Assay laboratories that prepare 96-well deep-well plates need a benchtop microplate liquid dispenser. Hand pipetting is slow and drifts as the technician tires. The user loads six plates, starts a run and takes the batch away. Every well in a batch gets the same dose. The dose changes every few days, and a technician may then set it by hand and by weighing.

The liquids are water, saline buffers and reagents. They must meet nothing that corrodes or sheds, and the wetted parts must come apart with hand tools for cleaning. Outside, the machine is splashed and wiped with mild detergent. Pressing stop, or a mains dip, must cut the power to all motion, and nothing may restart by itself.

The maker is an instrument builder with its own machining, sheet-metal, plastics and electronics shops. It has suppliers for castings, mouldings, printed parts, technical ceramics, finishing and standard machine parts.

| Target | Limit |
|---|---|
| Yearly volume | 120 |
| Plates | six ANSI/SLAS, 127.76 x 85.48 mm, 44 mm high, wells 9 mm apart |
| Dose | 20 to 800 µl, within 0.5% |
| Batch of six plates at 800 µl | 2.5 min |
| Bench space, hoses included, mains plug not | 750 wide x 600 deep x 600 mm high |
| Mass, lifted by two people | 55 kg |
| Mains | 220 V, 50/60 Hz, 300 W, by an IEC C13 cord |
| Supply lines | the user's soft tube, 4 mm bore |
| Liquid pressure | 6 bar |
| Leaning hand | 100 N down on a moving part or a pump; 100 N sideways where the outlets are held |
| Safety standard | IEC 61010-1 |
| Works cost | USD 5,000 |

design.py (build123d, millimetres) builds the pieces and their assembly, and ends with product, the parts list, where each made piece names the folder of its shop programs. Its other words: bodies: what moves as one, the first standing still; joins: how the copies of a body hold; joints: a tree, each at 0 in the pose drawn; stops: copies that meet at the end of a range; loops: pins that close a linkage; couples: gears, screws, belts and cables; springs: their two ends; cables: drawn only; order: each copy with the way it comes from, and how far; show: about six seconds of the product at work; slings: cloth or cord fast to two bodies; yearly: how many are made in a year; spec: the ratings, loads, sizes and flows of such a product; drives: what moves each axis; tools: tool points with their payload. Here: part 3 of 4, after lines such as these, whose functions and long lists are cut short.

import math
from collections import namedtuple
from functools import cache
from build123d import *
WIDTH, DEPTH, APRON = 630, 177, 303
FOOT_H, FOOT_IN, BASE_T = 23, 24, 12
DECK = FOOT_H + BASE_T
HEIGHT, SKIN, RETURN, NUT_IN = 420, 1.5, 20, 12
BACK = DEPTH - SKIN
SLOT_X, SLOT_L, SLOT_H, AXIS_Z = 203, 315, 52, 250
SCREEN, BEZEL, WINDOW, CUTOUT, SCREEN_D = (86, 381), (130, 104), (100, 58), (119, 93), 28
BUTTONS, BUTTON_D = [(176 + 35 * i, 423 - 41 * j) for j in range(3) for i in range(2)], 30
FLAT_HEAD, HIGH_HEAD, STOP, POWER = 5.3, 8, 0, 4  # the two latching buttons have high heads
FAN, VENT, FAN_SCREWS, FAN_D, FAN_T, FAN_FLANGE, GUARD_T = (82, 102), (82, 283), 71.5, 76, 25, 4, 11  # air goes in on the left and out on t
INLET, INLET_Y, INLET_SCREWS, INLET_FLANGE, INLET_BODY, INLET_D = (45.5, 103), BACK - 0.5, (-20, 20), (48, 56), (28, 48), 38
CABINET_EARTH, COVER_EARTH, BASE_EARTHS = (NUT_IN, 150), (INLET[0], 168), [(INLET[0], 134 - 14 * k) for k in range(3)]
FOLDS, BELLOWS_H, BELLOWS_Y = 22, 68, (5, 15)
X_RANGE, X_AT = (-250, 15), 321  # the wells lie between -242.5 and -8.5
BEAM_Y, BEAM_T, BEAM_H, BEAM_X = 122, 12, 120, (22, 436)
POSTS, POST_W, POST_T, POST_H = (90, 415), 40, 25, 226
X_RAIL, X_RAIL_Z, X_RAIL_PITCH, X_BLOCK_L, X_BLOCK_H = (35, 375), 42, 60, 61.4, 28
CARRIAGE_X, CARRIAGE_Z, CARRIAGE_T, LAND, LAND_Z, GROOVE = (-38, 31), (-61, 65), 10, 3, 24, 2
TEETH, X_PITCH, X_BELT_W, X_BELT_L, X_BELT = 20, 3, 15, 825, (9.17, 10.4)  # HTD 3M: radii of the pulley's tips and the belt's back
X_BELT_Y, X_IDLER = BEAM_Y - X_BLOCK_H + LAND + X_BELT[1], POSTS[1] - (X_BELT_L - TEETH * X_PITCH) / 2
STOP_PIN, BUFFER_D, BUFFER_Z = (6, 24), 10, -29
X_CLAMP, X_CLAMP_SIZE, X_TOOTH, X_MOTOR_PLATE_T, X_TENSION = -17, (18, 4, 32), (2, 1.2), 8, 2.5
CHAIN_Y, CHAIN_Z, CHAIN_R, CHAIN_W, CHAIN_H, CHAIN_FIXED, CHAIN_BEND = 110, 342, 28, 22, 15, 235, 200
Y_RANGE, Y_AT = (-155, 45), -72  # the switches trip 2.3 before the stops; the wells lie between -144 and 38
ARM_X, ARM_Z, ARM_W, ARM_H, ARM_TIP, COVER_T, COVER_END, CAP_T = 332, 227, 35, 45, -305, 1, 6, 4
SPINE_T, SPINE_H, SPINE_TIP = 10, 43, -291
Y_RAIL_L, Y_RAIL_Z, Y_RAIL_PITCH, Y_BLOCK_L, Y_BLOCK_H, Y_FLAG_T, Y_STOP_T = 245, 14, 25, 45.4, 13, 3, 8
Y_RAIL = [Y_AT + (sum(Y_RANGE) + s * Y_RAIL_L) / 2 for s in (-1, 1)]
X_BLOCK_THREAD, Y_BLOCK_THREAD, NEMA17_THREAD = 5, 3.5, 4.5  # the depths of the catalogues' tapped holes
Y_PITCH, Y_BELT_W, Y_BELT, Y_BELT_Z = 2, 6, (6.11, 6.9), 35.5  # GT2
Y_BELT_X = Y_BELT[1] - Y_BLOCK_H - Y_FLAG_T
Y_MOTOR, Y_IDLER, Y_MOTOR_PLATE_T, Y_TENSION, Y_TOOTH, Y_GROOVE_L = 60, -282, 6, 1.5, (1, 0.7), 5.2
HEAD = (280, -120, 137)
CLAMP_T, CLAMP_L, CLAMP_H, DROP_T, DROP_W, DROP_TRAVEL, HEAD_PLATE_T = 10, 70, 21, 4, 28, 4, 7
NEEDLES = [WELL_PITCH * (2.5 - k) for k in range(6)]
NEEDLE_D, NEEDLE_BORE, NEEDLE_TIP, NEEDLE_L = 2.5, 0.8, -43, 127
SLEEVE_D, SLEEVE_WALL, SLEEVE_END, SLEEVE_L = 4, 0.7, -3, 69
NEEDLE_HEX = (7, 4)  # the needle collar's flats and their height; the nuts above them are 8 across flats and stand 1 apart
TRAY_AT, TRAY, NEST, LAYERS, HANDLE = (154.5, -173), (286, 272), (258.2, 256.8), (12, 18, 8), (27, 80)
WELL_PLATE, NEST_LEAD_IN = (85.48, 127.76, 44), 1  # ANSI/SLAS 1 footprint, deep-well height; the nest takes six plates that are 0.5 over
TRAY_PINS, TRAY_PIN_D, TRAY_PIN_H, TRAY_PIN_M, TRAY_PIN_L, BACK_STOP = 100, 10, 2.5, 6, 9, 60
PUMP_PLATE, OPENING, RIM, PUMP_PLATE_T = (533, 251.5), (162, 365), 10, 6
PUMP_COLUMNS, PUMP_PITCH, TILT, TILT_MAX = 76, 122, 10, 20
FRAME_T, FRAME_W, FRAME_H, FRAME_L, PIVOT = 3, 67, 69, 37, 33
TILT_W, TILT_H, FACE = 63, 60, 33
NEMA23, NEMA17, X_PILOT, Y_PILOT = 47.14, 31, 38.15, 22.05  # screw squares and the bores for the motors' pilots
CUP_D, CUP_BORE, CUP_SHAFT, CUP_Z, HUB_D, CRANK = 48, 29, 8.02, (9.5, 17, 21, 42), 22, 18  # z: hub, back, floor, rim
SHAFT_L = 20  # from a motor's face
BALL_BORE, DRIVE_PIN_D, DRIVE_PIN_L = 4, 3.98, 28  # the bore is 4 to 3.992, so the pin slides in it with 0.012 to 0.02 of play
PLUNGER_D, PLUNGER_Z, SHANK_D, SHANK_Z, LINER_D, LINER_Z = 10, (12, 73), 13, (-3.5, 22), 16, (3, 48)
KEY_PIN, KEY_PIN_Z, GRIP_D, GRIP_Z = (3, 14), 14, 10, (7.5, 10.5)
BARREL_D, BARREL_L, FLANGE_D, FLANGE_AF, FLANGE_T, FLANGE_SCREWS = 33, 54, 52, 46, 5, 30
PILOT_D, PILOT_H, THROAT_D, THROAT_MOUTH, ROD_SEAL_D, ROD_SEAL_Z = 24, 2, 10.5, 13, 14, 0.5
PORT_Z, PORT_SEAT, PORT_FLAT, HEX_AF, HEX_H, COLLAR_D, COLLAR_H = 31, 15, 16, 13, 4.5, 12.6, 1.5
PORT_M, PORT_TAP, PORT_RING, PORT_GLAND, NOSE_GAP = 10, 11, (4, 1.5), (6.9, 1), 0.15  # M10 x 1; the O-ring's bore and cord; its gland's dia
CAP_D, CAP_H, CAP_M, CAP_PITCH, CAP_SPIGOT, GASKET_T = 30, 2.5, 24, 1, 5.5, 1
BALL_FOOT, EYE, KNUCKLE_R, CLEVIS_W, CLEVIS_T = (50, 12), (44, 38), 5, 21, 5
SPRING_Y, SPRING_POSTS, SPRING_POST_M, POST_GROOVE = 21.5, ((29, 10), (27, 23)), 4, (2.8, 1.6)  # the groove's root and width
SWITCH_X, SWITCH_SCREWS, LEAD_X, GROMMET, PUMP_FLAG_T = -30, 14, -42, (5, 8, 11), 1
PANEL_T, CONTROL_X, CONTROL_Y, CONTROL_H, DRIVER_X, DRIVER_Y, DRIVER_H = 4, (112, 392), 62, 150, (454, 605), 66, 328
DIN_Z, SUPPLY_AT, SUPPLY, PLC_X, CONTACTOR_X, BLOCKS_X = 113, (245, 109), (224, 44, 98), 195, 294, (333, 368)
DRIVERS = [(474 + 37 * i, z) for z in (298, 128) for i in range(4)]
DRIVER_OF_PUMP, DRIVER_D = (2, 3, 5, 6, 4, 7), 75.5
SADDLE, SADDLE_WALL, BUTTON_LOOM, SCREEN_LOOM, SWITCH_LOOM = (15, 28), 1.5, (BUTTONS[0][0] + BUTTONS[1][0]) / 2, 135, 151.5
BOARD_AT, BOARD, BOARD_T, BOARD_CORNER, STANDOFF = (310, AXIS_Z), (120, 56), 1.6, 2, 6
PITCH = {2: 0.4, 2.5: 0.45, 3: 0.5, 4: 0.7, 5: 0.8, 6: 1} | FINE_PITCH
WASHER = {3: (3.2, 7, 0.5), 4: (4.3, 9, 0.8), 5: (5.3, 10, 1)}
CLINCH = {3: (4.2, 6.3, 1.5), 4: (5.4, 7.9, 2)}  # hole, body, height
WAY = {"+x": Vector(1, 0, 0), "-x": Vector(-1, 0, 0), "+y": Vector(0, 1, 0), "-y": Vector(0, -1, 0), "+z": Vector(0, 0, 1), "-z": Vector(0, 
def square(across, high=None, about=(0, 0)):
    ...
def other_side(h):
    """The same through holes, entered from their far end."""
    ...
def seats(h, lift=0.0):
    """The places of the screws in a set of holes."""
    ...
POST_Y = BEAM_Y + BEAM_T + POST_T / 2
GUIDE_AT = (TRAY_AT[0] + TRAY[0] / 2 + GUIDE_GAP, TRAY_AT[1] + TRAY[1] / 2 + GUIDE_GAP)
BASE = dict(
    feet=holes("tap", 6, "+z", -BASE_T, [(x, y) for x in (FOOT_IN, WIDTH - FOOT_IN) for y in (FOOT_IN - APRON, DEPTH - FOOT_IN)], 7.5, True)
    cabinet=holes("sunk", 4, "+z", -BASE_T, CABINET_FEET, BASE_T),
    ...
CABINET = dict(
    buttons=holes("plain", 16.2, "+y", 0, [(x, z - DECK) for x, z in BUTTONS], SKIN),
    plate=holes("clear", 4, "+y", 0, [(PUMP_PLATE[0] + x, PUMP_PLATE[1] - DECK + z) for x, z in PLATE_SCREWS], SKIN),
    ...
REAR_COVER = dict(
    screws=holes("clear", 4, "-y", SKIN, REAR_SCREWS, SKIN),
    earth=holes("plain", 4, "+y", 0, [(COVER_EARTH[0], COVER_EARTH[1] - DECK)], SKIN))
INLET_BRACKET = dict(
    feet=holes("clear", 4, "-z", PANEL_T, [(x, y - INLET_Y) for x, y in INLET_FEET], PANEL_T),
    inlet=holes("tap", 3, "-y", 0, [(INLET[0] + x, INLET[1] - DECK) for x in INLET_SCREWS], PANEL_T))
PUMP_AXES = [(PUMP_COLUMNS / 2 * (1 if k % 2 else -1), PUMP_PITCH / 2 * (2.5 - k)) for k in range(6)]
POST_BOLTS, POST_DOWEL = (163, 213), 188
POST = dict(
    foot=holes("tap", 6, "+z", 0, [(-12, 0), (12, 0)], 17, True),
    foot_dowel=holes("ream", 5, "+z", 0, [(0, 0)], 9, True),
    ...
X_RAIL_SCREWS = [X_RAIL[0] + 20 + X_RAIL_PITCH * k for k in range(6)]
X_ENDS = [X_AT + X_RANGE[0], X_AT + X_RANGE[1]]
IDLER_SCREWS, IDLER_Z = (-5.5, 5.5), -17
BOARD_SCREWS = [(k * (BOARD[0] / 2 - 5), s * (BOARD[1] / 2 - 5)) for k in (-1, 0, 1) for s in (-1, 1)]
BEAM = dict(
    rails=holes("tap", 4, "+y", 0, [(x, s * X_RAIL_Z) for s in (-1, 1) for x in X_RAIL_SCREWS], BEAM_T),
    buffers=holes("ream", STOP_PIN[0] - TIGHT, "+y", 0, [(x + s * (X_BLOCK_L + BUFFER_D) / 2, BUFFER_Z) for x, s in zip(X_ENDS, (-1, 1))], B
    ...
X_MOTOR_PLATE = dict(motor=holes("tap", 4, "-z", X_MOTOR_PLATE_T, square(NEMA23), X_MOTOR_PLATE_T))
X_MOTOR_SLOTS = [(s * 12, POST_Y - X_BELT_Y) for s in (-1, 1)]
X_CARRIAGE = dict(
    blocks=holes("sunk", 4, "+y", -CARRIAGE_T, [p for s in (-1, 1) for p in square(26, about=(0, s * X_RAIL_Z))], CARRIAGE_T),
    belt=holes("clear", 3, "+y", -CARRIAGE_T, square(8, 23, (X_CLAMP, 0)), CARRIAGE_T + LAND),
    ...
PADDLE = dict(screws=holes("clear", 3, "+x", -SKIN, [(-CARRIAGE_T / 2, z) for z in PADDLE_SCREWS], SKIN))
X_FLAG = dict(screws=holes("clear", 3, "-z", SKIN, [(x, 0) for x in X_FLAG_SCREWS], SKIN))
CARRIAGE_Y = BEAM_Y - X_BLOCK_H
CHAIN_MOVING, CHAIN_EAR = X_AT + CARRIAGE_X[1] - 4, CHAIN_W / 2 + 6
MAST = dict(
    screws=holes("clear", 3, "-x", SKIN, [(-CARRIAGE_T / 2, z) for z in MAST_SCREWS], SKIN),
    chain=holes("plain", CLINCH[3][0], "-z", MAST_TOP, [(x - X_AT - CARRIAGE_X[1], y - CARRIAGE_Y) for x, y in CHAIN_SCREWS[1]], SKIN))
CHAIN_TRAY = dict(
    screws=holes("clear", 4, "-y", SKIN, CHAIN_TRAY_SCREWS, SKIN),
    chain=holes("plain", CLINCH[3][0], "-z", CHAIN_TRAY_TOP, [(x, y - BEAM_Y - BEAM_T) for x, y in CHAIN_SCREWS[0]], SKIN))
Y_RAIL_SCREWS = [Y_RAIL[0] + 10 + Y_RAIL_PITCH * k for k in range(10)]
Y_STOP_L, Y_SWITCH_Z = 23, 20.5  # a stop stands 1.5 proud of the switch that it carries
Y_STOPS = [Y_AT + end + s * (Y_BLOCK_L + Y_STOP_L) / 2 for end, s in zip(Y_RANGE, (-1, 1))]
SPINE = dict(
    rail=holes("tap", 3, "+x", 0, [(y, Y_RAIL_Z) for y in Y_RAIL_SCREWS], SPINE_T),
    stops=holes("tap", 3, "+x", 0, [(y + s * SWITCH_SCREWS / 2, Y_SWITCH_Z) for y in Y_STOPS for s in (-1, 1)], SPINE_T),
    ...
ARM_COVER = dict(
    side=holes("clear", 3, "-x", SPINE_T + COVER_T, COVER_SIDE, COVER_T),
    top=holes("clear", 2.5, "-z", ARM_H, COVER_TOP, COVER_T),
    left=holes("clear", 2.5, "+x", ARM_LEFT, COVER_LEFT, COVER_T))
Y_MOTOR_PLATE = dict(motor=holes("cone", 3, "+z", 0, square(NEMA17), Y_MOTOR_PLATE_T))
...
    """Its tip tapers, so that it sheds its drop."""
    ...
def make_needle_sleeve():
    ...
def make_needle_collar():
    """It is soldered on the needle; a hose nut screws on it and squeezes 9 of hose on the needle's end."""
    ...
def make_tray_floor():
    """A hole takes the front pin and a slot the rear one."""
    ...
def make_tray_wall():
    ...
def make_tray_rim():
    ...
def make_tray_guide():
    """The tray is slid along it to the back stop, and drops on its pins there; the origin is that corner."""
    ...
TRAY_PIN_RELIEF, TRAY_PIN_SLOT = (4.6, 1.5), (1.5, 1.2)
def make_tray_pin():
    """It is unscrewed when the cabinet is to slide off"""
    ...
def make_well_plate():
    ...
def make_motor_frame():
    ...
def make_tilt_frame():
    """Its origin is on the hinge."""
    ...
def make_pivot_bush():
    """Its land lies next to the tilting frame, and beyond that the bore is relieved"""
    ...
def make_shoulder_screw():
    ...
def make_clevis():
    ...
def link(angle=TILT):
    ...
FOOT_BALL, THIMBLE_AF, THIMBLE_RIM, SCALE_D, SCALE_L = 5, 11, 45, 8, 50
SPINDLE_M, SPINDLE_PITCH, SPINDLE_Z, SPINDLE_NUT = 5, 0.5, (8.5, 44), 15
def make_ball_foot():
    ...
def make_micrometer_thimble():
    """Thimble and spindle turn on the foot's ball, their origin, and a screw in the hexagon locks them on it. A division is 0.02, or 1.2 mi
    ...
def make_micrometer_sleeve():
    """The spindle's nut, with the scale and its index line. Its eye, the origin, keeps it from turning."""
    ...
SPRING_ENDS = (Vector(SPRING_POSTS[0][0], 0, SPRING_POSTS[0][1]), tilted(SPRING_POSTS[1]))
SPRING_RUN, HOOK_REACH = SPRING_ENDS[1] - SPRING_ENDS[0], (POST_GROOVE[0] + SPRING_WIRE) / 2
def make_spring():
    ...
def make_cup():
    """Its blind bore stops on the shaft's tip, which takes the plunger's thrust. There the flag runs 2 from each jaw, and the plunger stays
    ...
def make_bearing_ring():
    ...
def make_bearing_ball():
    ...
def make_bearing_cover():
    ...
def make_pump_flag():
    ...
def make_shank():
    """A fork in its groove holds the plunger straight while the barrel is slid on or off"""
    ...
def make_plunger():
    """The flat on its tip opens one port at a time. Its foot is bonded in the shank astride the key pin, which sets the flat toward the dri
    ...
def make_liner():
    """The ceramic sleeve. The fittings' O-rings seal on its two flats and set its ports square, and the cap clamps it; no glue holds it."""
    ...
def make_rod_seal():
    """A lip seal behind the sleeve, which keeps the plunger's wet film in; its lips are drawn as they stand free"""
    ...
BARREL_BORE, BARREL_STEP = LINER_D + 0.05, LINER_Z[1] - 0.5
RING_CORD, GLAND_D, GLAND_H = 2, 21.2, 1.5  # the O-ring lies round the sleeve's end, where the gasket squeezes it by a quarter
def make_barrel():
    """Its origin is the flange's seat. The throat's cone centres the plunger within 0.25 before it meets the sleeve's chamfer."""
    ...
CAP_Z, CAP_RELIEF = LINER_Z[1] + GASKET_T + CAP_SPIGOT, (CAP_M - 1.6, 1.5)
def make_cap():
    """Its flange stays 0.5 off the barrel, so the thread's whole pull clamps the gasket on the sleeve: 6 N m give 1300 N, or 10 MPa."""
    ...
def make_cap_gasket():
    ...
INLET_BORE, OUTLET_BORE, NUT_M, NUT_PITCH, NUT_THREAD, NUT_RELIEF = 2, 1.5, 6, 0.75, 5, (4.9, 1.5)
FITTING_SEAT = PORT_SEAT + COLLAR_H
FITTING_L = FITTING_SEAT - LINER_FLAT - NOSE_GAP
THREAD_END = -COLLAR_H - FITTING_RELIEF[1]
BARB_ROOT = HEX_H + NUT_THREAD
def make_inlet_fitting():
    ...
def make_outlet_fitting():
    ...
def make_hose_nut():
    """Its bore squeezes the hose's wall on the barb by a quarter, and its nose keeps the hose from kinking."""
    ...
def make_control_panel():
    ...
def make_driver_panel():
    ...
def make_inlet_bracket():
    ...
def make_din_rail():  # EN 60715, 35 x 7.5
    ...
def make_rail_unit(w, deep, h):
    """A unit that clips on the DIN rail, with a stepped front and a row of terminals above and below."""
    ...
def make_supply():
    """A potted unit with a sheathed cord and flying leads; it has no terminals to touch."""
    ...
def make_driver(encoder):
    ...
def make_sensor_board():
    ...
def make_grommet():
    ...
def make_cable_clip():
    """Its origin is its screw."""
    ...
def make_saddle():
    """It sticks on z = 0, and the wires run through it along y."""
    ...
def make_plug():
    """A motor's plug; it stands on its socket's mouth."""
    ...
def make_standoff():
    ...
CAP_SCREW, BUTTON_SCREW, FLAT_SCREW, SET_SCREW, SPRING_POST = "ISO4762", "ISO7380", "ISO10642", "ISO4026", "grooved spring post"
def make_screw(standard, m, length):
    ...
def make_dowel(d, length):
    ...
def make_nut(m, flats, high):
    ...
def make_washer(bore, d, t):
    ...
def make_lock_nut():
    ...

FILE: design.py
def make_clinch_nut(m):
    shank, body, high = CLINCH[m]
    with BuildPart() as part:
        turned([(m / 2, -0.9), (shank / 2, -0.9), (shank / 2, 0), (body / 2, 0), (body / 2, high), (m / 2, high)])
    return part.part


def make_stud():
    with BuildPart() as part:
        turned([(0, 0), (2, 0), (2, 7.5), (1.55, 8), (0, 8)])
    return part.part


def make_o_ring(bore, cord):
    with BuildPart() as part:
        Torus((bore + cord) / 2, cord / 2)
    return part.part


# ---- Places in the product
def facing(at, z_dir, x_dir=None):
    return Plane(origin=at, x_dir=x_dir, z_dir=z_dir).location


ON_DECK = Pos(0, 0, DECK)
ON_BEAM = Pos(0, BEAM_Y, AXIS_Z)
ON_CARRIAGE = Pos(X_AT, CARRIAGE_Y, AXIS_Z)
ON_ARM = Pos(ARM_X, 0, ARM_Z)
ON_SLIDE, ON_HEAD, ON_TRAY = Pos(Y_SLIDE), Pos(HEAD), Pos(*TRAY_AT, DECK)
ON_PLATE, ON_REAR = Pos(PUMP_PLATE[0], 0, PUMP_PLATE[1]), Pos(0, BACK, DECK)
ON_CONTROL, ON_DRIVERS, ON_INLET = Pos(0, CONTROL_Y, DECK), Pos(0, DRIVER_Y, DECK), Pos(0, INLET_Y, DECK)
ON_POSTS = [Pos(x, POST_Y, DECK) for x in POSTS]
ON_SCREEN, ON_FAN, ON_VENT = Pos(SCREEN[0], 0, SCREEN[1]), facing((0, *FAN), (-1, 0, 0), (0, -1, 0)), facing((WIDTH, *VENT), (1, 0, 0), (0, 1, 0))
ON_BUTTONS = [facing((x, 0, z), (0, -1, 0), (1, 0, 0)) for x, z in BUTTONS]
SCREEN_CLAMPS = [ON_SCREEN * Pos(x, 0, z) * Rot(0, 180 * (z < 0), 0) for x, z in square(80, CUTOUT[1] - 0.6)]
ON_BOARD = facing((BOARD_AT[0], BEAM_Y + BEAM_T + STANDOFF, BOARD_AT[1]), (0, 1, 0), (-1, 0, 0))
X_RAILS = [facing((0, BEAM_Y, AXIS_Z + s * X_RAIL_Z), (0, -1, 0), (1, 0, 0)) for s in (-1, 1)]
X_MOTOR_PLATE_AT = Pos(POSTS[1], X_BELT_Y, DECK + POST_H)
X_MOTOR_AT = X_MOTOR_PLATE_AT * Pos(0, 0, X_MOTOR_PLATE_T) * Rot(180, 0, 0)
X_PULLEY_AT, X_IDLER_AT = Pos(POSTS[1], X_BELT_Y, AXIS_Z), Pos(X_IDLER, X_BELT_Y, AXIS_Z)
PADDLES = [ON_CARRIAGE * Pos(CARRIAGE_X[0], 0, 0), ON_CARRIAGE * Pos(CARRIAGE_X[1], 0, 0) * Rot(0, 180, 0)]
X_FLAG_AT, MAST_AT = ON_CARRIAGE * Pos(0, -CARRIAGE_T / 2, CARRIAGE_Z[1]), ON_CARRIAGE * Pos(CARRIAGE_X[1], 0, 0)
X_SWITCHES = [ON_BEAM * Pos(x, BEAM_T / 2, BEAM_H / 2) * Rot(0, 0, -90) for x in X_ENDS]
Y_RAIL_AT = ON_ARM * facing((0, 0, Y_RAIL_Z), (-1, 0, 0), (0, 1, 0))
Y_MOTOR_PLATE_AT = ON_ARM * Pos(Y_BELT_X, Y_MOTOR, SPINE_H)
Y_MOTOR_AT = Y_MOTOR_PLATE_AT * Pos(0, 0, Y_MOTOR_PLATE_T) * Rot(180, 0, 0)
Y_PULLEY_AT, Y_IDLER_AT = (ON_ARM * Pos(Y_BELT_X, y, Y_BELT_Z) for y in (Y_MOTOR, Y_IDLER))
Y_STOPS_AT = [ON_ARM * Pos(0, y, Y_SWITCH_Z) for y in Y_STOPS]
Y_SWITCHES = [at * facing((-Y_STOP_T, 0, 0), (-1, 0, 0), (0, 0, -1)) for at in Y_STOPS_AT]
PUMPS = [ON_PLATE * facing((x, 0, z), (0, -1, 0), (math.copysign(1, x), 0, 0)) for x, z in PUMP_AXES]
HEADS = [at * Pos(0, 0, PIVOT) * Rot(0, -TILT, 0) for at in PUMPS]
BARRELS = [at * Pos(0, 0, FACE) for at in HEADS]
UPWARD = [1 if k % 2 else -1 for k in range(6)]  # the right column is the left one turned over
PORTS = {name: [at * facing((0, s * up * FITTING_SEAT, PORT_Z), (0, s * up, 0), (1, 0, 0)) for at, up in zip(BARRELS, UPWARD)] for name, s in (("out", 1), ("in", -1))}
LINKS = [at * facing((BALL_FOOT[0], 0, BALL_FOOT[1]), link(), link().cross(Vector(0, -1, 0))) for at in PUMPS]
BALLS = [at * facing((0, CRANK, PIVOT), (0, 1, 0)) for at in PUMPS]
COVERS = [at * Pos(0, CUP_FLAT, PIVOT) for at in PUMPS]
PUMP_SWITCHES = [at * Pos(SWITCH_X, 0, FRAME_T) for at in PUMPS]
SPRINGS = [at * facing(SPRING_ENDS[0] + Vector(0, s * SPRING_Y, 0), SPRING_RUN, SPRING_RUN.cross(Vector(0, -1, 0))) * Pos(0, 0, -HOOK_REACH) for at in PUMPS for s in (1, -1)]
MOTOR_PLUGS = [at * SIDE_SOCKET[0] for at in PUMPS] + [X_MOTOR_AT * at for at in end_sockets(76)] + [Y_MOTOR_AT * at for at in end_sockets(60)]
CLINCH_NUTS = [ON_DECK * place for key in ("feet", "rear") for place in seats(CABINET[key])]
EARTH_STUDS = [Pos(*CABINET_EARTH, DECK), facing((COVER_EARTH[0], DEPTH, COVER_EARTH[1]), (0, -1, 0))]
EARTH_SEATS, TOOTHED_T, LUG_T = [at * Pos(0, 0, SKIN) for at in EARTH_STUDS] + [Pos(*p, DECK) for p in BASE_EARTHS], 0.5, 0.8
CHAIN_TRAY_AT, FAN_AT, INLET_AT = ON_BEAM * Pos(0, BEAM_T, 0), ON_FAN * Pos(0, 0, -SKIN), Pos(INLET[0], INLET_Y, INLET[1])

CHAIN_ENDS = [Pos(CHAIN_FIXED - CHAIN_BRACKET, CHAIN_Y, CHAIN_Z), Pos(CHAIN_MOVING - CHAIN_BRACKET, CHAIN_Y, CHAIN_Z + 2 * CHAIN_R)]
ROOF = DECK + HEIGHT - SKIN
SADDLES = {  # by the piece that they stick on
    "Cabinet-1": [facing((BUTTON_LOOM, SKIN, (BUTTONS[k][1] + BUTTONS[k + 2][1]) / 2), (0, 1, 0), (1, 0, 0)) for k in (0, 2)]
    + [facing((x, y, ROOF), (0, 0, -1), (1, 0, 0)) for y in (65, 120) for x in (SCREEN_LOOM, BUTTON_LOOM, PUMP_PLATE[0])]
    + [facing((x, SWITCH_LOOM, ROOF), (0, 0, -1), (0, 1, 0)) for x in (360, 460)],
    "Pump plate-1": [ON_PLATE * facing((0, PUMP_PLATE_T, PUMP_PITCH * k), (0, 1, 0), (1, 0, 0)) for k in (-1, 0, 1)],
    "Beam-1": [ON_BEAM * facing((x, BEAM_T, z), (0, 1, 0), (1, 0, 0)) for x in (SCREEN_LOOM, BUTTON_LOOM) for z in (-30, 30)],
    "Y motor-1": [ON_ARM * facing((Y_BELT_X - 21, Y_MOTOR + 5, SPINE_H + 52), (-1, 0, 0), (0, 1, 0))]}


def each(places, *sets, lift=0.0):
    """The screw seats of some hole sets, on every copy of their piece."""
    return [at * place for at in (places if isinstance(places, list) else [places]) for h in sets for place in seats(h, lift)]


def down(at, points, z):
    return [at * Pos(x, y, z) for x, y in points]


SMALL_CLINCH_NUTS = [at for on, h in ((CHAIN_TRAY_AT, CHAIN_TRAY["chain"]), (MAST_AT, MAST["chain"])) for at in each(on, other_side(h))]
FAN_NUTS = [at * facing((x, y, z), (0, 0, -1)) for at, z in ((FAN_AT, -FAN_FLANGE), (ON_VENT, -SKIN)) for x, y in square(FAN_SCREWS)]
MOTOR_NUTS = [at * facing((x, y, -5), (0, 0, -1)) for at in PUMPS for x, y in square(NEMA23)]
X_TENSION_SEATS, Y_TENSION_SEATS = down(X_MOTOR_PLATE_AT, X_MOTOR_SLOTS, X_MOTOR_PLATE_T), each(ON_ARM, SPINE["motor"], lift=Y_MOTOR_PLATE_T)
HEIGHT_SEATS = each(ON_HEAD, HEAD_PLATE["bar"], lift=DROP_T)
HEAD_DOWELS = each(ON_HEAD, HEAD_PLATE["dowels"], lift=-12) + each(ON_HEAD, HEAD_PLATE["guides"], lift=-HEAD_PLATE_T)


def raised(places, z):
    return [at * Pos(0, 0, z) for at in places]


# Every screw: its standard, thread, length and places.
# Those on the arm, the pulleys, the idlers and the pumps go in with medium thread locker, unless they have a lock nut or make a setting.
SCREWS = {
    "Foot screw": (CAP_SCREW, 6, 16, each(ON_DECK, BASE["feet"], lift=10)),
    "Post screw": (CAP_SCREW, 6, 16, each(ON_DECK, BASE["posts"])),
    "Cabinet screw": (CAP_SCREW, 4, 12, each(ON_DECK, BASE["cabinet"])),
    "Rear screw": (BUTTON_SCREW, 4, 6, each(ON_REAR, REAR_COVER["screws"])),
    "Inlet screw": (BUTTON_SCREW, 3, 8, each(ON_INLET, INLET_BRACKET["inlet"], lift=2.5)),
    "Inlet bracket screw": (CAP_SCREW, 4, 12, each(ON_INLET, INLET_BRACKET["feet"])),
    "Earth screw": (BUTTON_SCREW, 4, 8, raised(EARTH_SEATS[2:], TOOTHED_T + LUG_T)),
    "Plate screw": (BUTTON_SCREW, 4, 6, each(ON_DECK, CABINET["plate"])),
    "Fan screw": (FLAT_SCREW, 4, 25, each(ON_DECK, CABINET["fan"], lift=GUARD_T)),
    "Vent screw": (FLAT_SCREW, 4, 20, each(ON_DECK, CABINET["vent"], lift=GUARD_T)),
    "Screen screw": (CAP_SCREW, 4, 16, [at * facing((0, SKIN + 16, 5), (0, 1, 0)) for at in SCREEN_CLAMPS]),
    "Beam screw": (CAP_SCREW, 6, 30, each(ON_POSTS, POST["beam"])),
    "X rail screw": (CAP_SCREW, 4, 16, each(ON_BEAM, BEAM["rails"], lift=9.7)),
    "X block screw": (CAP_SCREW, 4, 10, each(ON_CARRIAGE, X_CARRIAGE["blocks"])),
    "X clamp screw": (CAP_SCREW, 3, 18, each(ON_CARRIAGE, X_CARRIAGE["belt"])),
    "Idler block screw": (CAP_SCREW, 4, 20, each(ON_BEAM, BEAM["idler"])),
    "X idler screw": (CAP_SCREW, 5, 30, [X_IDLER_AT * Pos(0, 0, X_BELT_W / 2 + 2)]),
    "X motor screw": (CAP_SCREW, 4, 12, each(X_MOTOR_PLATE_AT, X_MOTOR_PLATE["motor"], lift=5)),
    "X tension screw": (CAP_SCREW, 5, 20, raised(X_TENSION_SEATS, WASHER[5][2])),
    "X pulley screw": (SET_SCREW, 4, 4, [X_PULLEY_AT * facing((7.5, 0, 12.5), (1, 0, 0))]),
    "X switch screw": (CAP_SCREW, 3, 8, each(X_SWITCHES, SWITCH)),
    "Paddle screw": (BUTTON_SCREW, 3, 6, each(PADDLES, PADDLE["screws"])),
    "X flag screw": (BUTTON_SCREW, 3, 6, each(X_FLAG_AT, X_FLAG["screws"])),
    "Mast screw": (BUTTON_SCREW, 3, 6, each(MAST_AT, MAST["screws"])),
    "Chain tray screw": (BUTTON_SCREW, 4, 10, each(CHAIN_TRAY_AT, CHAIN_TRAY["screws"])),
    "Chain screw": (BUTTON_SCREW, 3, 6, each(CHAIN_TRAY_AT, CHAIN_TRAY["chain"], lift=2.5) + each(MAST_AT, MAST["chain"], lift=2.5)),
    "Spine screw": (CAP_SCREW, 5, 16, each(ON_CARRIAGE, X_CARRIAGE["spine"])),
    "Y rail screw": (CAP_SCREW, 3, 10, each(ON_ARM, SPINE["rail"], lift=3.5)),
    "Y block screw": (CAP_SCREW, 3, 8, each(ON_SLIDE, Y_CARRIAGE["block"])),
    "Y clamp screw": (CAP_SCREW, 2, 8, each(ON_SLIDE, Y_CARRIAGE["belt"])),
    "Y switch screw": (CAP_SCREW, 3, 16, each(Y_SWITCHES, SWITCH)),
    "Arm cap screw": (CAP_SCREW, 3, 12, each(ON_ARM, SPINE["cap"])),
    "Y idler screw": (CAP_SCREW, 3, 16, [Y_IDLER_AT * Pos(0, 0, Y_BELT_W / 2 + 2)]),
    "Y motor screw": (FLAT_SCREW, 3, 10, each(Y_MOTOR_PLATE_AT, Y_MOTOR_PLATE["motor"])),
    "Y tension screw": (CAP_SCREW, 3, 12, raised(Y_TENSION_SEATS, WASHER[3][2])),
    "Y pulley screw": (SET_SCREW, 3, 5, [Y_PULLEY_AT * facing((7, 0, 7.5), (1, 0, 0))]),
    "Cover side screw": (BUTTON_SCREW, 3, 6, each(ON_ARM, ARM_COVER["side"])),
    "Cover tip screw": (BUTTON_SCREW, 2.5, 5, each(ON_ARM, ARM_COVER["top"], ARM_COVER["left"])),
    "Head screw": (CAP_SCREW, 4, 10, each(ON_HEAD, HEAD_PLATE["carriage"])),
    "Height screw": (BUTTON_SCREW, 4, 10, raised(HEIGHT_SEATS, WASHER[4][2])),
    "Needle clamp screw": (FLAT_SCREW, 3, 8, each(ON_HEAD, DROP_BAR["clamp"])),
    "Needle screw": (SET_SCREW, 3, 3, each(ON_HEAD, NEEDLE_CLAMP["locks"])),
    "Tray screw": (CAP_SCREW, 4, 30, each(ON_TRAY * Pos(0, 0, LAYERS[0] + LAYERS[1]), TRAY_RIM["screws"])),
    "Guide screw": (BUTTON_SCREW, 3, 16, each(Pos(*GUIDE_AT, DECK), TRAY_GUIDE["screws"])),
    "Panel screw": (CAP_SCREW, 4, 12, each(ON_DECK, BASE["panels"])),
    "DIN rail screw": (BUTTON_SCREW, 4, 5, each(ON_CONTROL, CONTROL_PANEL["rail"], lift=1)),
    "Supply screw": (BUTTON_SCREW, 3, 6, [ON_CONTROL * facing(p - Vector(0, PANEL_T + 2.5, 0), (0, -1, 0)) for p in CONTROL_PANEL["supply"].points]),
    "Driver screw": (CAP_SCREW, 3, 6, each(ON_DRIVERS, DRIVER_PANEL["drivers"], lift=3)),
    "Clip screw": (BUTTON_SCREW, 4, 8, each(ON_POSTS[1], POST["clips"], lift=1.5)),
    "Board screw": (BUTTON_SCREW, 3, 5, down(ON_BOARD, BOARD_SCREWS, BOARD_T)),
    "Pump screw": (CAP_SCREW, 4, 8, each(PUMPS, MOTOR_FRAME["mounts"])),
    "Pump motor screw": (BUTTON_SCREW, 4, 16, each(PUMPS, MOTOR_FRAME["motor"])),
    "Pump switch screw": (BUTTON_SCREW, 3, 6, each(PUMP_SWITCHES, SWITCH)),
    "Fixed spring post": (SPRING_POST, SPRING_POST_M, FRAME_H / 2 - SPRING_Y + 3, each(PUMPS, MOTOR_FRAME["post_a"], MOTOR_FRAME["post_b"])),
    "Tilting spring post": (SPRING_POST, SPRING_POST_M, TILT_H / 2 - SPRING_Y + 3, each(HEADS, TILT_FRAME["post_a"], TILT_FRAME["post_b"])),
    "Clevis screw": (BUTTON_SCREW, 3, 8, each(HEADS, CLEVIS["screws"])),
    "Barrel screw": (CAP_SCREW, 3, 8, each(BARRELS, BARREL["screws"])),
    "Cup screw": (SET_SCREW, 4, 6, each(PUMPS, CUP["lock"], lift=-1.5)),
    "Bearing screw": (BUTTON_SCREW, 2.5, 5, each(COVERS, BEARING_COVER["screws"])),
    "Flag screw": (BUTTON_SCREW, 2.5, 5, each([at * Pos(0, 0, CUP_Z[0]) for at in PUMPS], PUMP_FLAG["screws"])),
    "Pin screw": (SET_SCREW, 3, 4, each(HEADS, SHANK["lock"], lift=4 - (SHANK_D - DRIVE_PIN_D) / 2)),
    "Micrometer lock": (SET_SCREW, 3, 3, [at * facing((THIMBLE_AF / 2, 0, 0), (1, 0, 0)) for at in LINKS]),
}


def screws(name):
    return copies(make_screw(*SCREWS[name][:3]), SCREWS[name][3])


def copies(piece, places):
    return [at * piece for at in places]


if __name__ == "__main__":
    switch, rotor_23, dowel_5, high_button, lock_nut = make_switch(), make_rotor(8, 34, 56, SHAFT_L), make_dowel(5, 20), make_button(HIGH_HEAD), make_lock_nut()
    assembly = Compound(children=[
        ON_DECK * make_base_plate(),  # Base plate-1
        *copies(make_foot(), [Pos(p.X, p.Y, FOOT_H) for p in BASE["feet"].points]),  # Foot
        ON_DECK * make_cabinet(),  # Cabinet-1
        *copies(make_clinch_nut(4), CLINCH_NUTS),  # Clinch nut
        *copies(make_clinch_nut(3), SMALL_CLINCH_NUTS),  # Small clinch nut
        *copies(make_stud(), EARTH_STUDS),  # Earth stud
        *copies(make_washer(4.3, 8, TOOTHED_T), EARTH_SEATS),  # Toothed washer
        *copies(make_washer(4.3, 8, LUG_T), raised(EARTH_SEATS, TOOTHED_T)),  # Earth lug
        *copies(make_nut(4, 7, 3.2), raised(EARTH_SEATS[:2], TOOTHED_T + LUG_T)),  # Earth nut
        ON_REAR * make_rear_cover(),  # Rear cover-1
        ON_INLET * make_inlet_bracket(),  # Inlet bracket-1
        INLET_AT * make_mains_inlet(),  # Mains inlet-1
        INLET_AT * make_inlet_boot(),  # Inlet boot-1
        INLET_AT * Pos(0, -22, 0) * Rot(0, 0, 90) * make_cable_tie(*BOOT, BOOT_CORNER),  # Boot tie-1
        ON_PLATE * make_pump_plate(),  # Pump plate-1
        *copies(make_bellows_guide(), [Pos(BELLOWS_X[3] / 2 + 2, SKIN, AXIS_Z) * Rot(0, a, 0) * Pos(0, 0, -BELLOWS_H / 2 - 0.3) for a in (0, 180)]),  # Bellows guide
        Pos(BELLOWS_X[3], SKIN, AXIS_Z) * make_bellows_anchor(),  # Bellows anchor-1
        Pos(BELLOWS_X[0], 0, AXIS_Z) * make_bellows(BELLOWS_X[1] - BELLOWS_X[0]),  # Left bellows-1
        Pos(BELLOWS_X[2], 0, AXIS_Z) * make_bellows(BELLOWS_X[3] - BELLOWS_X[2]),  # Right bellows-1
        ON_SCREEN * make_screen_case(),  # Touchscreen-1
        ON_SCREEN * make_screen_glass(),  # Touchscreen glass-1
        *copies(make_screen_clamp(), SCREEN_CLAMPS),  # Screen clamp
        ON_BUTTONS[STOP] * high_button,  # Stop button-1
        ON_BUTTONS[POWER] * high_button,  # Power button-1
        *copies(make_button(FLAT_HEAD), [at for k, at in enumerate(ON_BUTTONS) if k not in (STOP, POWER)]),  # Push button
        *copies(make_nut(16, 19, 3), [facing((x, SKIN, z), (0, 1, 0)) for x, z in BUTTONS]),  # Button nut
        *copies(make_fan_guard(), [ON_FAN, ON_VENT]),  # Fan guard
        FAN_AT * make_fan(),  # Fan-1
        *copies(lock_nut, FAN_NUTS),  # Fan nut
        *copies(make_post(), ON_POSTS),  # Post
        *copies(dowel_5, [at * Pos(0, 0, -BASE_T) for at in ON_POSTS] + [at * facing((0, -POST_T / 2 - 10, POST_DOWEL), (0, 1, 0)) for at in ON_POSTS]),  # Frame dowel
        ON_BEAM * make_beam(),  # Beam-1
        *copies(make_rail(X_RAIL, 15, 15, X_RAIL_SCREWS, 4, (7.5, 5.3)), X_RAILS),  # X rail
        *copies(make_rail_block(X_BLOCK_L, 34, (4.3, X_BLOCK_H), (15, 15), 26, 4, X_BLOCK_THREAD), [at * Pos(X_AT, 0, 0) for at in X_RAILS]),  # X block
        *copies(make_dowel(*STOP_PIN), each(ON_BEAM, BEAM["buffers"], lift=-BEAM_T)),  # Stop pin
        *copies(make_buffer(), each(ON_BEAM, BEAM["buffers"])),  # Buffer
        ON_BEAM * Pos(X_IDLER, 0, IDLER_Z) * make_idler_block(),  # Idler block-1
        X_IDLER_AT * make_pulley(X_BELT, X_BELT_W, 23, 5),  # X idler-1
        X_IDLER_AT * make_idler_race(X_BELT_W, 5),  # X idler race-1
        X_MOTOR_PLATE_AT * make_x_motor_plate(),  # X motor plate-1
        *copies(make_washer(*WASHER[5]), X_TENSION_SEATS),  # X tension washer
        X_MOTOR_AT * make_motor_23(20),  # X motor-1
        X_MOTOR_AT * rotor_23,  # X rotor-1
        X_PULLEY_AT * make_pulley(X_BELT, X_BELT_W, 23, 8, 7, 4),  # X pulley-1
        X_IDLER_AT * make_belt(POSTS[1] - X_IDLER, X_BELT, X_BELT_W),  # X belt-1
        ON_CARRIAGE * make_x_carriage(),  # X carriage-1
        Pos(X_AT + X_CLAMP, X_BELT_Y - X_BELT[0], AXIS_Z) * make_x_belt_clamp(),  # X belt clamp-1
        PADDLES[0] * make_left_paddle(),  # Left paddle-1
        PADDLES[1] * make_right_paddle(),  # Right paddle-1
        X_FLAG_AT * make_x_flag(),  # X flag-1
        *copies(switch, X_SWITCHES),  # X switch
        MAST_AT * make_chain_mast(),  # Chain mast-1
        CHAIN_TRAY_AT * make_chain_tray(),  # Chain tray-1
        Pos(CHAIN_BEND, CHAIN_Y, CHAIN_Z + CHAIN_R) * make_drag_chain(),  # Drag chain-1
        CHAIN_ENDS[0] * make_chain_bracket(1),  # Fixed chain bracket-1
        CHAIN_ENDS[1] * make_chain_bracket(-1),  # Moving chain bracket-1
        *copies(make_cable_tie(TONGUE_W, CHAIN_H / 2 + 2), [at * Pos(TIE_AT, 0, 1 - CHAIN_H / 4) for at in CHAIN_ENDS]),  # Cable tie
        ON_ARM * make_spine(),  # Spine-1
        ON_ARM * make_arm_cover(),  # Arm cover-1
        ON_ARM * make_arm_cap(),  # Arm cap-1
        Y_RAIL_AT * make_rail(Y_RAIL, 12, 8, Y_RAIL_SCREWS, 3, (6, 4.5)),  # Y rail-1
        Y_RAIL_AT * Pos(Y_AT, 0, 0) * make_rail_block(Y_BLOCK_L, 27, (3, Y_BLOCK_H), (12, 8), 20, 3, Y_BLOCK_THREAD),  # Y block-1
        *copies(make_y_stop(), Y_STOPS_AT),  # Y stop
        *copies(switch, Y_SWITCHES),  # Y switch
        Y_MOTOR_PLATE_AT * make_y_motor_plate(),  # Y motor plate-1
        *copies(make_washer(*WASHER[3]), Y_TENSION_SEATS),  # Y tension washer
        Y_MOTOR_AT * make_motor_17(),  # Y motor-1
        Y_MOTOR_AT * make_rotor(5, 24, 42, SHAFT_L),  # Y rotor-1
        Y_PULLEY_AT * make_pulley(Y_BELT, Y_BELT_W, 16, 5, 6, 3),  # Y pulley-1
        Y_IDLER_AT * make_pulley(Y_BELT, Y_BELT_W, 16, 3),  # Y idler-1
        Y_IDLER_AT * make_idler_race(Y_BELT_W, 3),  # Y idler race-1
        Y_IDLER_AT * Rot(0, 0, 90) * make_belt(Y_MOTOR - Y_IDLER, Y_BELT, Y_BELT_W),  # Y belt-1
        ON_SLIDE * make_y_carriage(),  # Y carriage-1
        ON_SLIDE * make_y_flag(),  # Y flag-1
        ON_SLIDE * Pos(Y_BELT[1] - Y_BELT[0], 0, Y_CLAMP_Z) * make_y_belt_clamp(),  # Y belt clamp-1
        ON_HEAD * make_head_plate(),  # Head plate-1
        *copies(make_dowel(3, 10), HEAD_DOWELS),  # Head dowel
        ON_HEAD * make_drop_bar(),  # Drop bar-1
        *copies(make_washer(*WASHER[4]), HEIGHT_SEATS),  # Height washer
        ON_HEAD * make_needle_clamp(),  # Needle clamp-1
        *copies(make_needle(), [ON_HEAD * Pos(0, y, NEEDLE_TIP) for y in NEEDLES]),  # Needle
        *copies(make_needle_sleeve(), [ON_HEAD * Pos(0, y, SLEEVE_END) for y in NEEDLES]),  # Needle sleeve
        *copies(make_needle_collar(), [ON_HEAD * Pos(0, y, SLEEVE_END + SLEEVE_L) for y in NEEDLES]),  # Needle collar
        ON_TRAY * make_tray_floor(),  # Tray floor-1
        ON_TRAY * Pos(0, 0, LAYERS[0]) * make_tray_wall(),  # Tray wall-1
        ON_TRAY * Pos(0, 0, LAYERS[0] + LAYERS[1]) * make_tray_rim(),  # Tray rim-1
        *copies(make_well_plate(), [ON_TRAY * Pos(i * WELL_PLATE[0], j * WELL_PLATE[1] / 2, LAYERS[0]) for j in (1, -1) for i in (-1, 0, 1)]),  # Well plate
        *copies(make_tray_pin(), [Pos(p.X, p.Y, DECK) for p in BASE["pins"].points]),  # Tray pin
        Pos(*GUIDE_AT, DECK) * make_tray_guide(),  # Tray guide-1
        *copies(make_motor_frame(), PUMPS),  # Motor frame
        *copies(make_pivot_bush(), [at * facing((0, s * (FRAME_H / 2 - FRAME_T), PIVOT), (0, s, 0)) for at in PUMPS for s in (1, -1)]),  # Pivot bush
        *copies(make_motor_23(), PUMPS),  # Pump motor
        *copies(rotor_23, PUMPS),  # Pump rotor
        *copies(lock_nut, MOTOR_NUTS),  # Motor nut
        *copies(make_switch(socket=True), PUMP_SWITCHES),  # Pump switch

        *copies(make_switch_plug(), [at * SWITCH_SOCKET for at in PUMP_SWITCHES]),  # Switch plug
        *copies(make_cup(), PUMPS),  # Cup
        *copies(make_bearing_ring(), BALLS),  # Bearing ring
        *copies(make_bearing_ball(), BALLS),  # Bearing ball
        *copies(make_bearing_cover(), COVERS),  # Bearing cover
        *copies(make_pump_flag(), [at * Pos(0, 0, CUP_Z[0]) for at in PUMPS]),  # Pump flag
        *copies(make_shank(), HEADS),  # Shank
        *copies(make_dowel(DRIVE_PIN_D, DRIVE_PIN_L), [at * facing((0, -SHANK_D / 2, 0), (0, 1, 0)) for at in HEADS]),  # Drive pin
        *copies(make_dowel(*KEY_PIN), [at * facing((-KEY_PIN[1] / 2, 0, KEY_PIN_Z), (1, 0, 0)) for at in HEADS]),  # Key pin
        *copies(make_plunger(), HEADS),  # Plunger
        *copies(make_tilt_frame(), HEADS),  # Tilt frame
        *copies(make_shoulder_screw(), each(HEADS, TILT_FRAME["pivot_a"], TILT_FRAME["pivot_b"])),  # Pivot screw
        *copies(make_clevis(), HEADS),  # Clevis
        *copies(make_dowel(3, 20), [at * facing((EYE[0], -10, EYE[1]), (0, 1, 0)) for at in HEADS]),  # Clevis pin
        *copies(make_ball_foot(), [at * Pos(BALL_FOOT[0], 0, BALL_FOOT[1]) for at in PUMPS]),  # Micrometer foot
        *copies(make_micrometer_thimble(), LINKS),  # Micrometer thimble
        *copies(make_micrometer_sleeve(), raised(LINKS, link().length)),  # Micrometer sleeve
        *copies(make_spring(), SPRINGS),  # Spring
        *copies(make_barrel(), BARRELS),  # Barrel
        *copies(make_rod_seal(), raised(BARRELS, ROD_SEAL_Z)),  # Rod seal
        *copies(make_liner(), BARRELS),  # Ceramic sleeve
        *copies(make_o_ring(LINER_D, RING_CORD), raised(BARRELS, LINER_Z[1] - GLAND_H / 2)),  # Cap ring
        *copies(make_cap_gasket(), raised(BARRELS, LINER_Z[1])),  # Cap gasket
        *copies(make_cap(), [at * Pos(0, 0, CAP_Z) * Rot(0, 0, 90 * (k % 2)) for k, at in enumerate(BARRELS)]),  # Cap
        *copies(make_o_ring(*PORT_RING), raised(PORTS["in"] + PORTS["out"], (PORT_GLAND[1] - NOSE_GAP) / 2 - FITTING_L)),  # Port ring
        *copies(make_inlet_fitting(), PORTS["in"]),  # Inlet fitting
        *copies(make_outlet_fitting(), PORTS["out"]),  # Outlet fitting
        *copies(make_hose_nut(), raised(PORTS["out"], HEX_H) + [ON_HEAD * Pos(0, y, SLEEVE_END + SLEEVE_L + NEEDLE_HEX[1]) for y in NEEDLES]),  # Hose nut
        ON_CONTROL * make_control_panel(),  # Control panel-1
        Pos(0, CONTROL_Y, DIN_Z) * make_din_rail(),  # DIN rail-1
        Pos(PLC_X, CONTROL_Y, DIN_Z) * make_rail_unit(150, 70, 90),  # PLC-1
        Pos(CONTACTOR_X, CONTROL_Y, DIN_Z) * make_rail_unit(36, 65, 80),  # Contactor-1
        *copies(make_rail_unit(32, 55, 80), [Pos(x, CONTROL_Y, DIN_Z) for x in BLOCKS_X]),  # Terminal block
        Pos(SUPPLY_AT[0], CONTROL_Y - PANEL_T, SUPPLY_AT[1]) * make_supply(),  # Power supply-1
        ON_DRIVERS * make_driver_panel(),  # Driver panel-1
        *copies(make_driver(True), [Pos(x, DRIVER_Y, z) for x, z in DRIVERS[:2]]),  # Axis driver
        *copies(make_driver(False), [Pos(DRIVERS[k][0], DRIVER_Y, DRIVERS[k][1]) for k in DRIVER_OF_PUMP]),  # Pump driver
        *copies(make_grommet(), [at * Pos(LEAD_X, 0, 0) for at in PUMPS]),  # Grommet
        *copies(make_plug(), MOTOR_PLUGS),  # Motor plug
        *copies(make_cable_clip(), [ON_POSTS[1] * Pos(p) for p in POST["clips"].points]),  # Cable clip
        *copies(make_saddle(), [at for places in SADDLES.values() for at in places]),  # Wire saddle
        *copies(make_standoff(), down(ON_BOARD, BOARD_SCREWS, -STANDOFF)),  # Standoff
        ON_BOARD * make_sensor_board(),  # Sensor board-1
        *screws("Foot screw"),  # Foot screw
        *screws("Post screw"),  # Post screw
        *screws("Cabinet screw"),  # Cabinet screw
        *screws("Rear screw"),  # Rear screw
        *screws("Inlet screw"),  # Inlet screw
        *screws("Inlet bracket screw"),  # Inlet bracket screw
        *screws("Earth screw"),  # Earth screw
        *screws("Plate screw"),  # Plate screw
        *screws("Fan screw"),  # Fan screw
        *screws("Vent screw"),  # Vent screw
        *screws("Screen screw"),  # Screen screw
        *screws("Beam screw"),  # Beam screw
        *screws("X rail screw"),  # X rail screw
        *screws("X block screw"),  # X block screw
        *screws("X clamp screw"),  # X clamp screw
        *screws("Idler block screw"),  # Idler block screw
        *screws("X idler screw"),  # X idler screw
        *screws("X motor screw"),  # X motor screw
        *screws("X tension screw"),  # X tension screw
        *screws("X pulley screw"),  # X pulley screw
        *screws("X switch screw"),  # X switch screw
        *screws("Paddle screw"),  # Paddle screw
        *screws("X flag screw"),  # X flag screw
        *screws("Mast screw"),  # Mast screw
        *screws("Chain tray screw"),  # Chain tray screw
        *screws("Chain screw"),  # Chain screw
        *screws("Spine screw"),  # Spine screw
        *screws("Y rail screw"),  # Y rail screw
        *screws("Y block screw"),  # Y block screw
        *screws("Y clamp screw"),  # Y clamp screw
        *screws("Y switch screw"),  # Y switch screw
        *screws("Arm cap screw"),  # Arm cap screw
        *screws("Y idler screw"),  # Y idler screw
        *screws("Y motor screw"),  # Y motor screw
        *screws("Y tension screw"),  # Y tension screw
        *screws("Y pulley screw"),  # Y pulley screw
        *screws("Cover side screw"),  # Cover side screw
        *screws("Cover tip screw"),  # Cover tip screw
        *screws("Head screw"),  # Head screw
        *screws("Height screw"),  # Height screw
        *screws("Needle clamp screw"),  # Needle clamp screw
        *screws("Needle screw"),  # Needle screw
        *screws("Tray screw"),  # Tray screw
        *screws("Guide screw"),  # Guide screw
        *screws("Panel screw"),  # Panel screw
        *screws("DIN rail screw"),  # DIN rail screw
        *screws("Supply screw"),  # Supply screw
        *screws("Driver screw"),  # Driver screw
        *screws("Clip screw"),  # Clip screw
        *screws("Board screw"),  # Board screw
        *screws("Pump screw"),  # Pump screw
        *screws("Pump motor screw"),  # Pump motor screw
        *screws("Pump switch screw"),  # Pump switch screw
        *screws("Fixed spring post"),  # Fixed spring post
        *screws("Tilting spring post"),  # Tilting spring post
        *screws("Clevis screw"),  # Clevis screw
        *screws("Barrel screw"),  # Barrel screw
        *screws("Cup screw"),  # Cup screw
        *screws("Bearing screw"),  # Bearing screw
        *screws("Flag screw"),  # Flag screw
        *screws("Pin screw"),  # Pin screw
        *screws("Micrometer lock"),  # Micrometer lock
    ])


# ---- The product
STEEL, ALUMINIUM = "stainless steel 304", "aluminium 6061-T6"
MADE = {
    STEEL: ["Cabinet", "Rear cover", "Pump plate", "Bellows guide", "Bellows anchor", "Left paddle", "Right paddle", "X flag", "Chain mast", "Chain tray", "Arm cover", "Y flag",
            "Drop bar", "Needle clamp", "Motor frame", "Tilt frame", "Clevis", "Bearing cover", "Pump flag", "Spring"],
    ALUMINIUM: ["Base plate", "Post", "Beam", "Idler block", "X motor plate", "X carriage", "X belt clamp", "Spine", "Arm cap", "Y motor plate", "Y carriage",
                "Y belt clamp", "Head plate", "Cup"],
    "stainless steel 316": ["Needle", "Needle sleeve", "Needle collar", "Shank", "Barrel", "Cap", "Inlet fitting", "Outlet fitting", "Tray pin"],
    "acrylic": ["Tray floor", "Tray wall", "Tray rim"],
    "acetal (POM)": ["Y stop", "Tray guide"],
    "aluminium 5052-H32": ["Control panel", "Driver panel", "Inlet bracket"],
    "phosphor bronze": ["Pivot bush"],
    "PTFE": ["Cap gasket"],
    "FR4": ["Sensor board"],
}
FINISH = {STEEL: "stainless steel", "stainless steel 316": "stainless steel", ALUMINIUM: "aluminium", "acrylic": "clear", "acetal (POM)": "black plastic",
          "aluminium 5052-H32": "aluminium", "phosphor bronze": "bronze", "PTFE": "white plastic", "FR4": "green plastic"}


def thread(male, m, start, end, pitch=None):
    return {"male": male, "d": m, "pitch": pitch or PITCH[m], "from": list(start), "to": list(end)}


def tapped(m, points, top, bottom):
    return [thread(False, m, (*p, top), (*p, bottom)) for p in points]


def bought(name, finish, material, grams, threads=None, **more):
    return {"bought": name, "finish": finish, "material": material, "grams": grams, **({"threads": threads} if threads else {}), **more}


HMI, CHAIN = "4.3 inch touchscreen HMI 24 V 3 W, RS-232", "one-piece cable drag chain band 12 x 19, R28, with end brackets"
X_STEPPER, Y_STEPPER = "closed-loop stepper motor NEMA 23, 1.2 N m, 3 A, 1000-line encoder", "closed-loop stepper motor NEMA 17, 0.45 N m, 1.5 A, 1000-line encoder"
PUMP_STEPPER = "stepper motor NEMA 23, 200 steps, 1.2 N m, 2.8 A"
X_IDLER_UNIT, Y_IDLER_UNIT = "idler pulley HTD 3M 20 teeth with two ball bearings, bore 5", "idler pulley GT2 20 teeth with two ball bearings, bore 3"
MICROMETER, SPHERICAL = "micrometer adjuster, 16 mm travel, 0.5 pitch, with ball foot and eye", "stainless spherical plain bearing, GEG4C size, 4 x 14 x 7, PTFE-lined"
OPTICAL = bought("slotted optical switch 24 V NPN, 5 mm slot", "black plastic", "PBT", 4)
pieces = {name: {"folder": name.lower().replace(" ", "_"), "material": material, "finish": FINISH[material]} for material, names in MADE.items() for name in names}
pieces["Barrel"]["threads"] = [thread(False, CAP_M, (0, 0, BARREL_L), (0, 0, BARREL_STEP + 2), CAP_PITCH)] + [thread(False, PORT_M, (0, s * PORT_SEAT, PORT_Z), (0, s * BARREL_BORE / 2, PORT_Z)) for s in (-1, 1)]
pieces["Cap"]["threads"] = [thread(True, CAP_M, (0, 0, -CAP_RELIEF[1]), (0, 0, -CAP_SPIGOT), CAP_PITCH)]
for name in ("Inlet fitting", "Outlet fitting"):
    pieces[name]["threads"] = [thread(True, PORT_M, (0, 0, THREAD_END), (0, 0, -FITTING_L))]
pieces["Outlet fitting"]["threads"] += [thread(True, NUT_M, (0, 0, HEX_H + NUT_RELIEF[1]), (0, 0, BARB_ROOT), NUT_PITCH)]
pieces["Needle collar"]["threads"] = [thread(True, NUT_M, (0, 0, NEEDLE_HEX[1] + NUT_RELIEF[1]), (0, 0, NEEDLE_HEX[1] + NUT_THREAD), NUT_PITCH)]
pieces["Tray pin"]["threads"] = [thread(True, TRAY_PIN_M, (0, 0, -TRAY_PIN_RELIEF[1]), (0, 0, -TRAY_PIN_L))]
pieces |= {name: {"bought": f"{standard} M{m}x{length:g}", "finish": "stainless steel"} for name, (standard, m, length, _) in SCREWS.items()}
for name in ("Fixed spring post", "Tilting spring post"):
    pieces[name] |= {"material": "stainless steel", "threads": [thread(True, SPRING_POST_M, (0, 0, 0), (0, 0, -5))]}
# Nuts, washers and pins are stainless against spills; the clinch nuts and studs are the hardened kind for stainless sheet.
pieces |= {name: {"bought": size, "finish": "stainless steel", "material": "stainless steel"} for name, size in {
    "Clinch nut": "CLINCH M4", "Small clinch nut": "CLINCH M3", "Earth stud": "STUD M4x8", "Earth nut": "ISO4032 M4", "Fan nut": "ISO10511 M4", "Motor nut": "ISO10511 M4",
    "X tension washer": "ISO7089 M5", "Y tension washer": "ISO7089 M3", "Height washer": "ISO7089 M4", "Frame dowel": "ISO2338 5x20",
    "Stop pin": "ISO2338 6x24", "Head dowel": "ISO2338 3x10", "Key pin": "ISO2338 3x14", "Clevis pin": "ISO2338 3x20"}.items()}
pieces |= {
    "Cap ring": {"bought": f"ORING {LINER_D}x{RING_CORD}", "material": "rubber FKM"},
    "Port ring": {"bought": "ORING {}x{}".format(*PORT_RING), "material": "rubber FKM"},
    "Rod seal": bought("lip seal 10 x 14 x 2.2, FKM", "black rubber", "rubber FKM", 0.2),
    "Hose nut": bought("union nut M6 x 0.75 with support sleeve, for 3 x 2 tube", "stainless steel", "stainless steel 316", 2, [thread(False, NUT_M, (0, 0, 0), (0, 0, NUT_THREAD), NUT_PITCH)]),
    "Foot": bought("rubber foot 34 x 23 with steel washer, for M6", "black rubber", "rubber", 20),
    "Toothed washer": bought("serrated lock washer M4, DIN 6798 A", "stainless steel", "stainless steel", 0.2),
    "Earth lug": bought("ring terminal M4", "brass", "brass", 0.3),
    "Mains inlet": bought("IEC C14 mains inlet 250 V 4 A with fuse, switch and filter", "black plastic", "PA6-GF30 V0", 75),
    "Inlet boot": bought("insulating boot for a fused mains inlet", "black rubber", "rubber EPDM", 14),
    "Left bellows": bought("pleated way cover 68 x 10, 22 folds, drawn out", "black plastic", "fabric", 15),
    "Right bellows": bought("pleated way cover 68 x 10, 22 folds, closed up", "black plastic", "fabric", 15),
    "Touchscreen": bought(HMI, "#333333 plastic", "ABS", 230),
    "Touchscreen glass": bought(HMI, "#e6e6e3 plastic", "glass", 20),
    "Screen clamp": bought("HMI panel clamp M4", "zinc steel", "steel", 4, [thread(False, 4, (0, 14.1, 5), (0, 8.1, 5))]),
    **{name: bought(f"stainless push button 16 mm, 24 V 2 A, {action}", "stainless steel", "stainless steel", 16, [thread(True, 16, (0, 0, 0), (0, 0, -14), 1)])
       for name, action in (("Stop button", "high head, latching, normally closed"), ("Power button", "high head, latching, normally open"), ("Push button", "momentary, normally open"))},
    "Button nut": bought("panel nut M16x1", "stainless steel", "stainless steel", 2, [thread(False, 16, (0, 0, 0), (0, 0, 3), 1)]),
    "Fan guard": bought("finger guard for 80 mm fan, 92 x 92", "black plastic", "ABS", 25),
    "Fan": bought("axial fan 80 x 25, 24 V 2 W", "black plastic", "PBT", 80),
    "X rail": bought("profile rail HGR15 x 340", "steel", "bearing steel", 490),
    "X block": bought("linear ball guide block HGH15CA", "steel", "bearing steel", 180, tapped(4, square(26), X_BLOCK_H, X_BLOCK_H - X_BLOCK_THREAD)),
    "Y rail": bought("miniature profile rail MGN12 x 245", "steel", "stainless steel", 160),
    "Y block": bought("linear ball guide block MGN12H", "steel", "stainless steel", 54, tapped(3, square(20), Y_BLOCK_H, Y_BLOCK_H - Y_BLOCK_THREAD)),
    "Buffer": bought("polyurethane buffer sleeve 5.6 x 10 x 12", "black rubber", "rubber", 1),
    "X idler": bought(X_IDLER_UNIT, "aluminium", "aluminium", 14),
    "X idler race": bought(X_IDLER_UNIT, "steel", "bearing steel", 4),
    "Y idler": bought(Y_IDLER_UNIT, "aluminium", "aluminium", 4),
    "Y idler race": bought(Y_IDLER_UNIT, "steel", "bearing steel", 1),
    "X motor": bought(X_STEPPER, "black paint", "steel", 620),
    "X rotor": bought(X_STEPPER, "steel", "steel", 230),
    "Y motor": bought(Y_STEPPER, "black paint", "steel", 290, tapped(3, square(NEMA17), 0, -NEMA17_THREAD)),
    "Y rotor": bought(Y_STEPPER, "steel", "steel", 80),
    "Pump motor": bought(PUMP_STEPPER, "black paint", "steel", 480),
    "Pump rotor": bought(PUMP_STEPPER, "steel", "steel", 220),
    "X pulley": bought("timing pulley HTD 3M 20 teeth, bore 8", "aluminium", "aluminium", 14, [thread(False, 4, (8, 0, 12.5), (4, 0, 12.5))]),
    "Y pulley": bought("timing pulley GT2 20 teeth, bore 5", "aluminium", "aluminium", 6, [thread(False, 3, (8, 0, 7.5), (2.5, 0, 7.5))]),
    "X belt": bought("timing belt HTD 825-3M-15", "black rubber", "rubber", 30),
    "Y belt": bought("timing belt GT2 724 x 6", "black rubber", "rubber", 6),
    "Drag chain": bought(CHAIN, "black plastic", "PP", 20),
    "Fixed chain bracket": bought(CHAIN, "black plastic", "PA6", 4),
    "Moving chain bracket": bought(CHAIN, "black plastic", "PA6", 4),
    "Boot tie": bought("cable tie 3.6 x 200", "white plastic", "PA6", 0.8),
    "Cable tie": bought("cable tie 3.6 x 100", "white plastic", "PA6", 0.4),
    "X switch": OPTICAL, "Y switch": OPTICAL, "Pump switch": OPTICAL | {"bought": OPTICAL["bought"] + ", with a 3-pole socket"},
    "Switch plug": bought("keyed, latching plug, 3 poles, 1 A", "white plastic", "PA6 V0", 0.1),
    "Well plate": bought("96-well deep-well plate, ANSI/SLAS", "white plastic", "PP", 90, prop=True),
    "Bearing ring": bought(SPHERICAL, "stainless steel", "stainless steel 440C", 3),
    "Bearing ball": bought(SPHERICAL, "stainless steel", "stainless steel 440C", 2),
    "Drive pin": bought("gauge pin 3.98 x 28, hardened and ground, martensitic stainless", "stainless steel", "stainless steel 440C", 2.7),
    # The alumina pair comes ground and matched from a ceramics works.
    "Plunger": bought("alumina pump plunger 10 x 61, ground", "white plastic", "alumina ceramic", 17),
    "Ceramic sleeve": bought("alumina pump sleeve 10 x 16 x 45, honed", "white plastic", "alumina ceramic", 22),
    "Pivot screw": bought("low-head shoulder screw 5 x 5, M3", "stainless steel", "stainless steel", 2, [thread(True, 3, (0, 0, 0), (0, 0, -FRAME_T))]),
    "Micrometer foot": bought(MICROMETER, "stainless steel", "stainless steel", 1, [thread(True, 3, (0, 0, FRAME_T - BALL_FOOT[1]), (0, 0, -BALL_FOOT[1]))]),
    "Micrometer thimble": bought(MICROMETER, "stainless steel", "stainless steel", 23,
                                 [thread(True, SPINDLE_M, (0, 0, SPINDLE_Z[0]), (0, 0, SPINDLE_Z[1]), SPINDLE_PITCH), thread(False, 3, (THIMBLE_AF / 2, 0, 0), (FOOT_BALL / 2, 0, 0))]),
    "Micrometer sleeve": bought(MICROMETER, "stainless steel", "stainless steel", 11, [thread(False, SPINDLE_M, (0, 0, -SCALE_L), (0, 0, SPINDLE_NUT - SCALE_L), SPINDLE_PITCH)]),
    "DIN rail": bought("DIN rail 35 x 7.5 x 272", "zinc steel", "steel", 90),
    "PLC": bought("PLC controller 24 V 8 W, 24 inputs, 8 pulse axes", "dark grey plastic", "PC-ABS V0", 520),
    "Contactor": bought("contactor 25 A DC, coil 24 V 4 W with suppressor, two auxiliary contacts", "light grey plastic", "PA6 V0", 210),
    "Terminal block": bought("two-pole distribution terminal block 24 V 20 A, eight fused ways", "grey plastic", "PA6 V0", 90),
    "Power supply": bought("sealed power supply 230 V to 24 V 350 W, IP67, with a 3-core cord", "aluminium", "aluminium", 1600),
    "Axis driver": bought("closed-loop stepper driver 24 V 5 A with alarm output", "black paint", "aluminium", 280),
    "Pump driver": bought("stepper driver 24 V 4.2 A", "black paint", "aluminium", 230),
    "Grommet": bought("slit grommet, bore 5, for an 8 hole in 6 mm plate", "black rubber", "rubber EPDM", 0.2),
    "Cable clip": bought("screw-down cable clip 23 x 13", "white plastic", "PA6", 1),
    "Wire saddle": bought("self-adhesive wire saddle 15 x 28", "white plastic", "PA6", 1.5),
    "Motor plug": bought("keyed, latching plug, 6 poles, 5 A", "white plastic", "PA6 V0", 0.8),
    "Standoff": bought("hexagon standoff M3 x 6, male and female", "brass", "brass", 1, [thread(True, 3, (0, 0, 0), (0, 0, -6)), thread(False, 3, (0, 0, STANDOFF), (0, 0, 1))]),
}


def named(name, count=None, first=1):
    """The names of a piece's copies; of a screw, all of them."""
    return [f"{name}-{n}" for n in range(first, first + (count or (len(SCREWS[name][3]) if name in SCREWS else 1)))]


def all_of(*names):
    return [copy for name in names for copy in (named(*name) if isinstance(name, tuple) else named(name))]


def of_pump(k, *names):
    """The copies that belong to pump k."""
    sets = {"Pivot bush": 2, "Pivot screw": 2, "Spring": 2, "Motor nut": 4}
    counts = [len(SCREWS[name][3]) // 6 if name in SCREWS else sets.get(name, 1) for name in names]
    return [copy for name, n in zip(names, counts) for copy in named(name, n, n * k + 1)]


def saddles_on(host):
    hosts = [name for name, places in SADDLES.items() for _ in places]
    return named("Wire saddle", hosts.count(host), hosts.index(host) + 1)


def point(at, *local):
    return (at * Pos(*local)).position


def way(at, *local):
    return (point(at, *local) - at.position).normalized()


def put(names, source=None, travel=40, **more):
    step = {"put": [names] if isinstance(names, str) else names, **more}
    return step | {"from": WAY[source] if isinstance(source, str) else source, "travel": travel} if source is not None else step
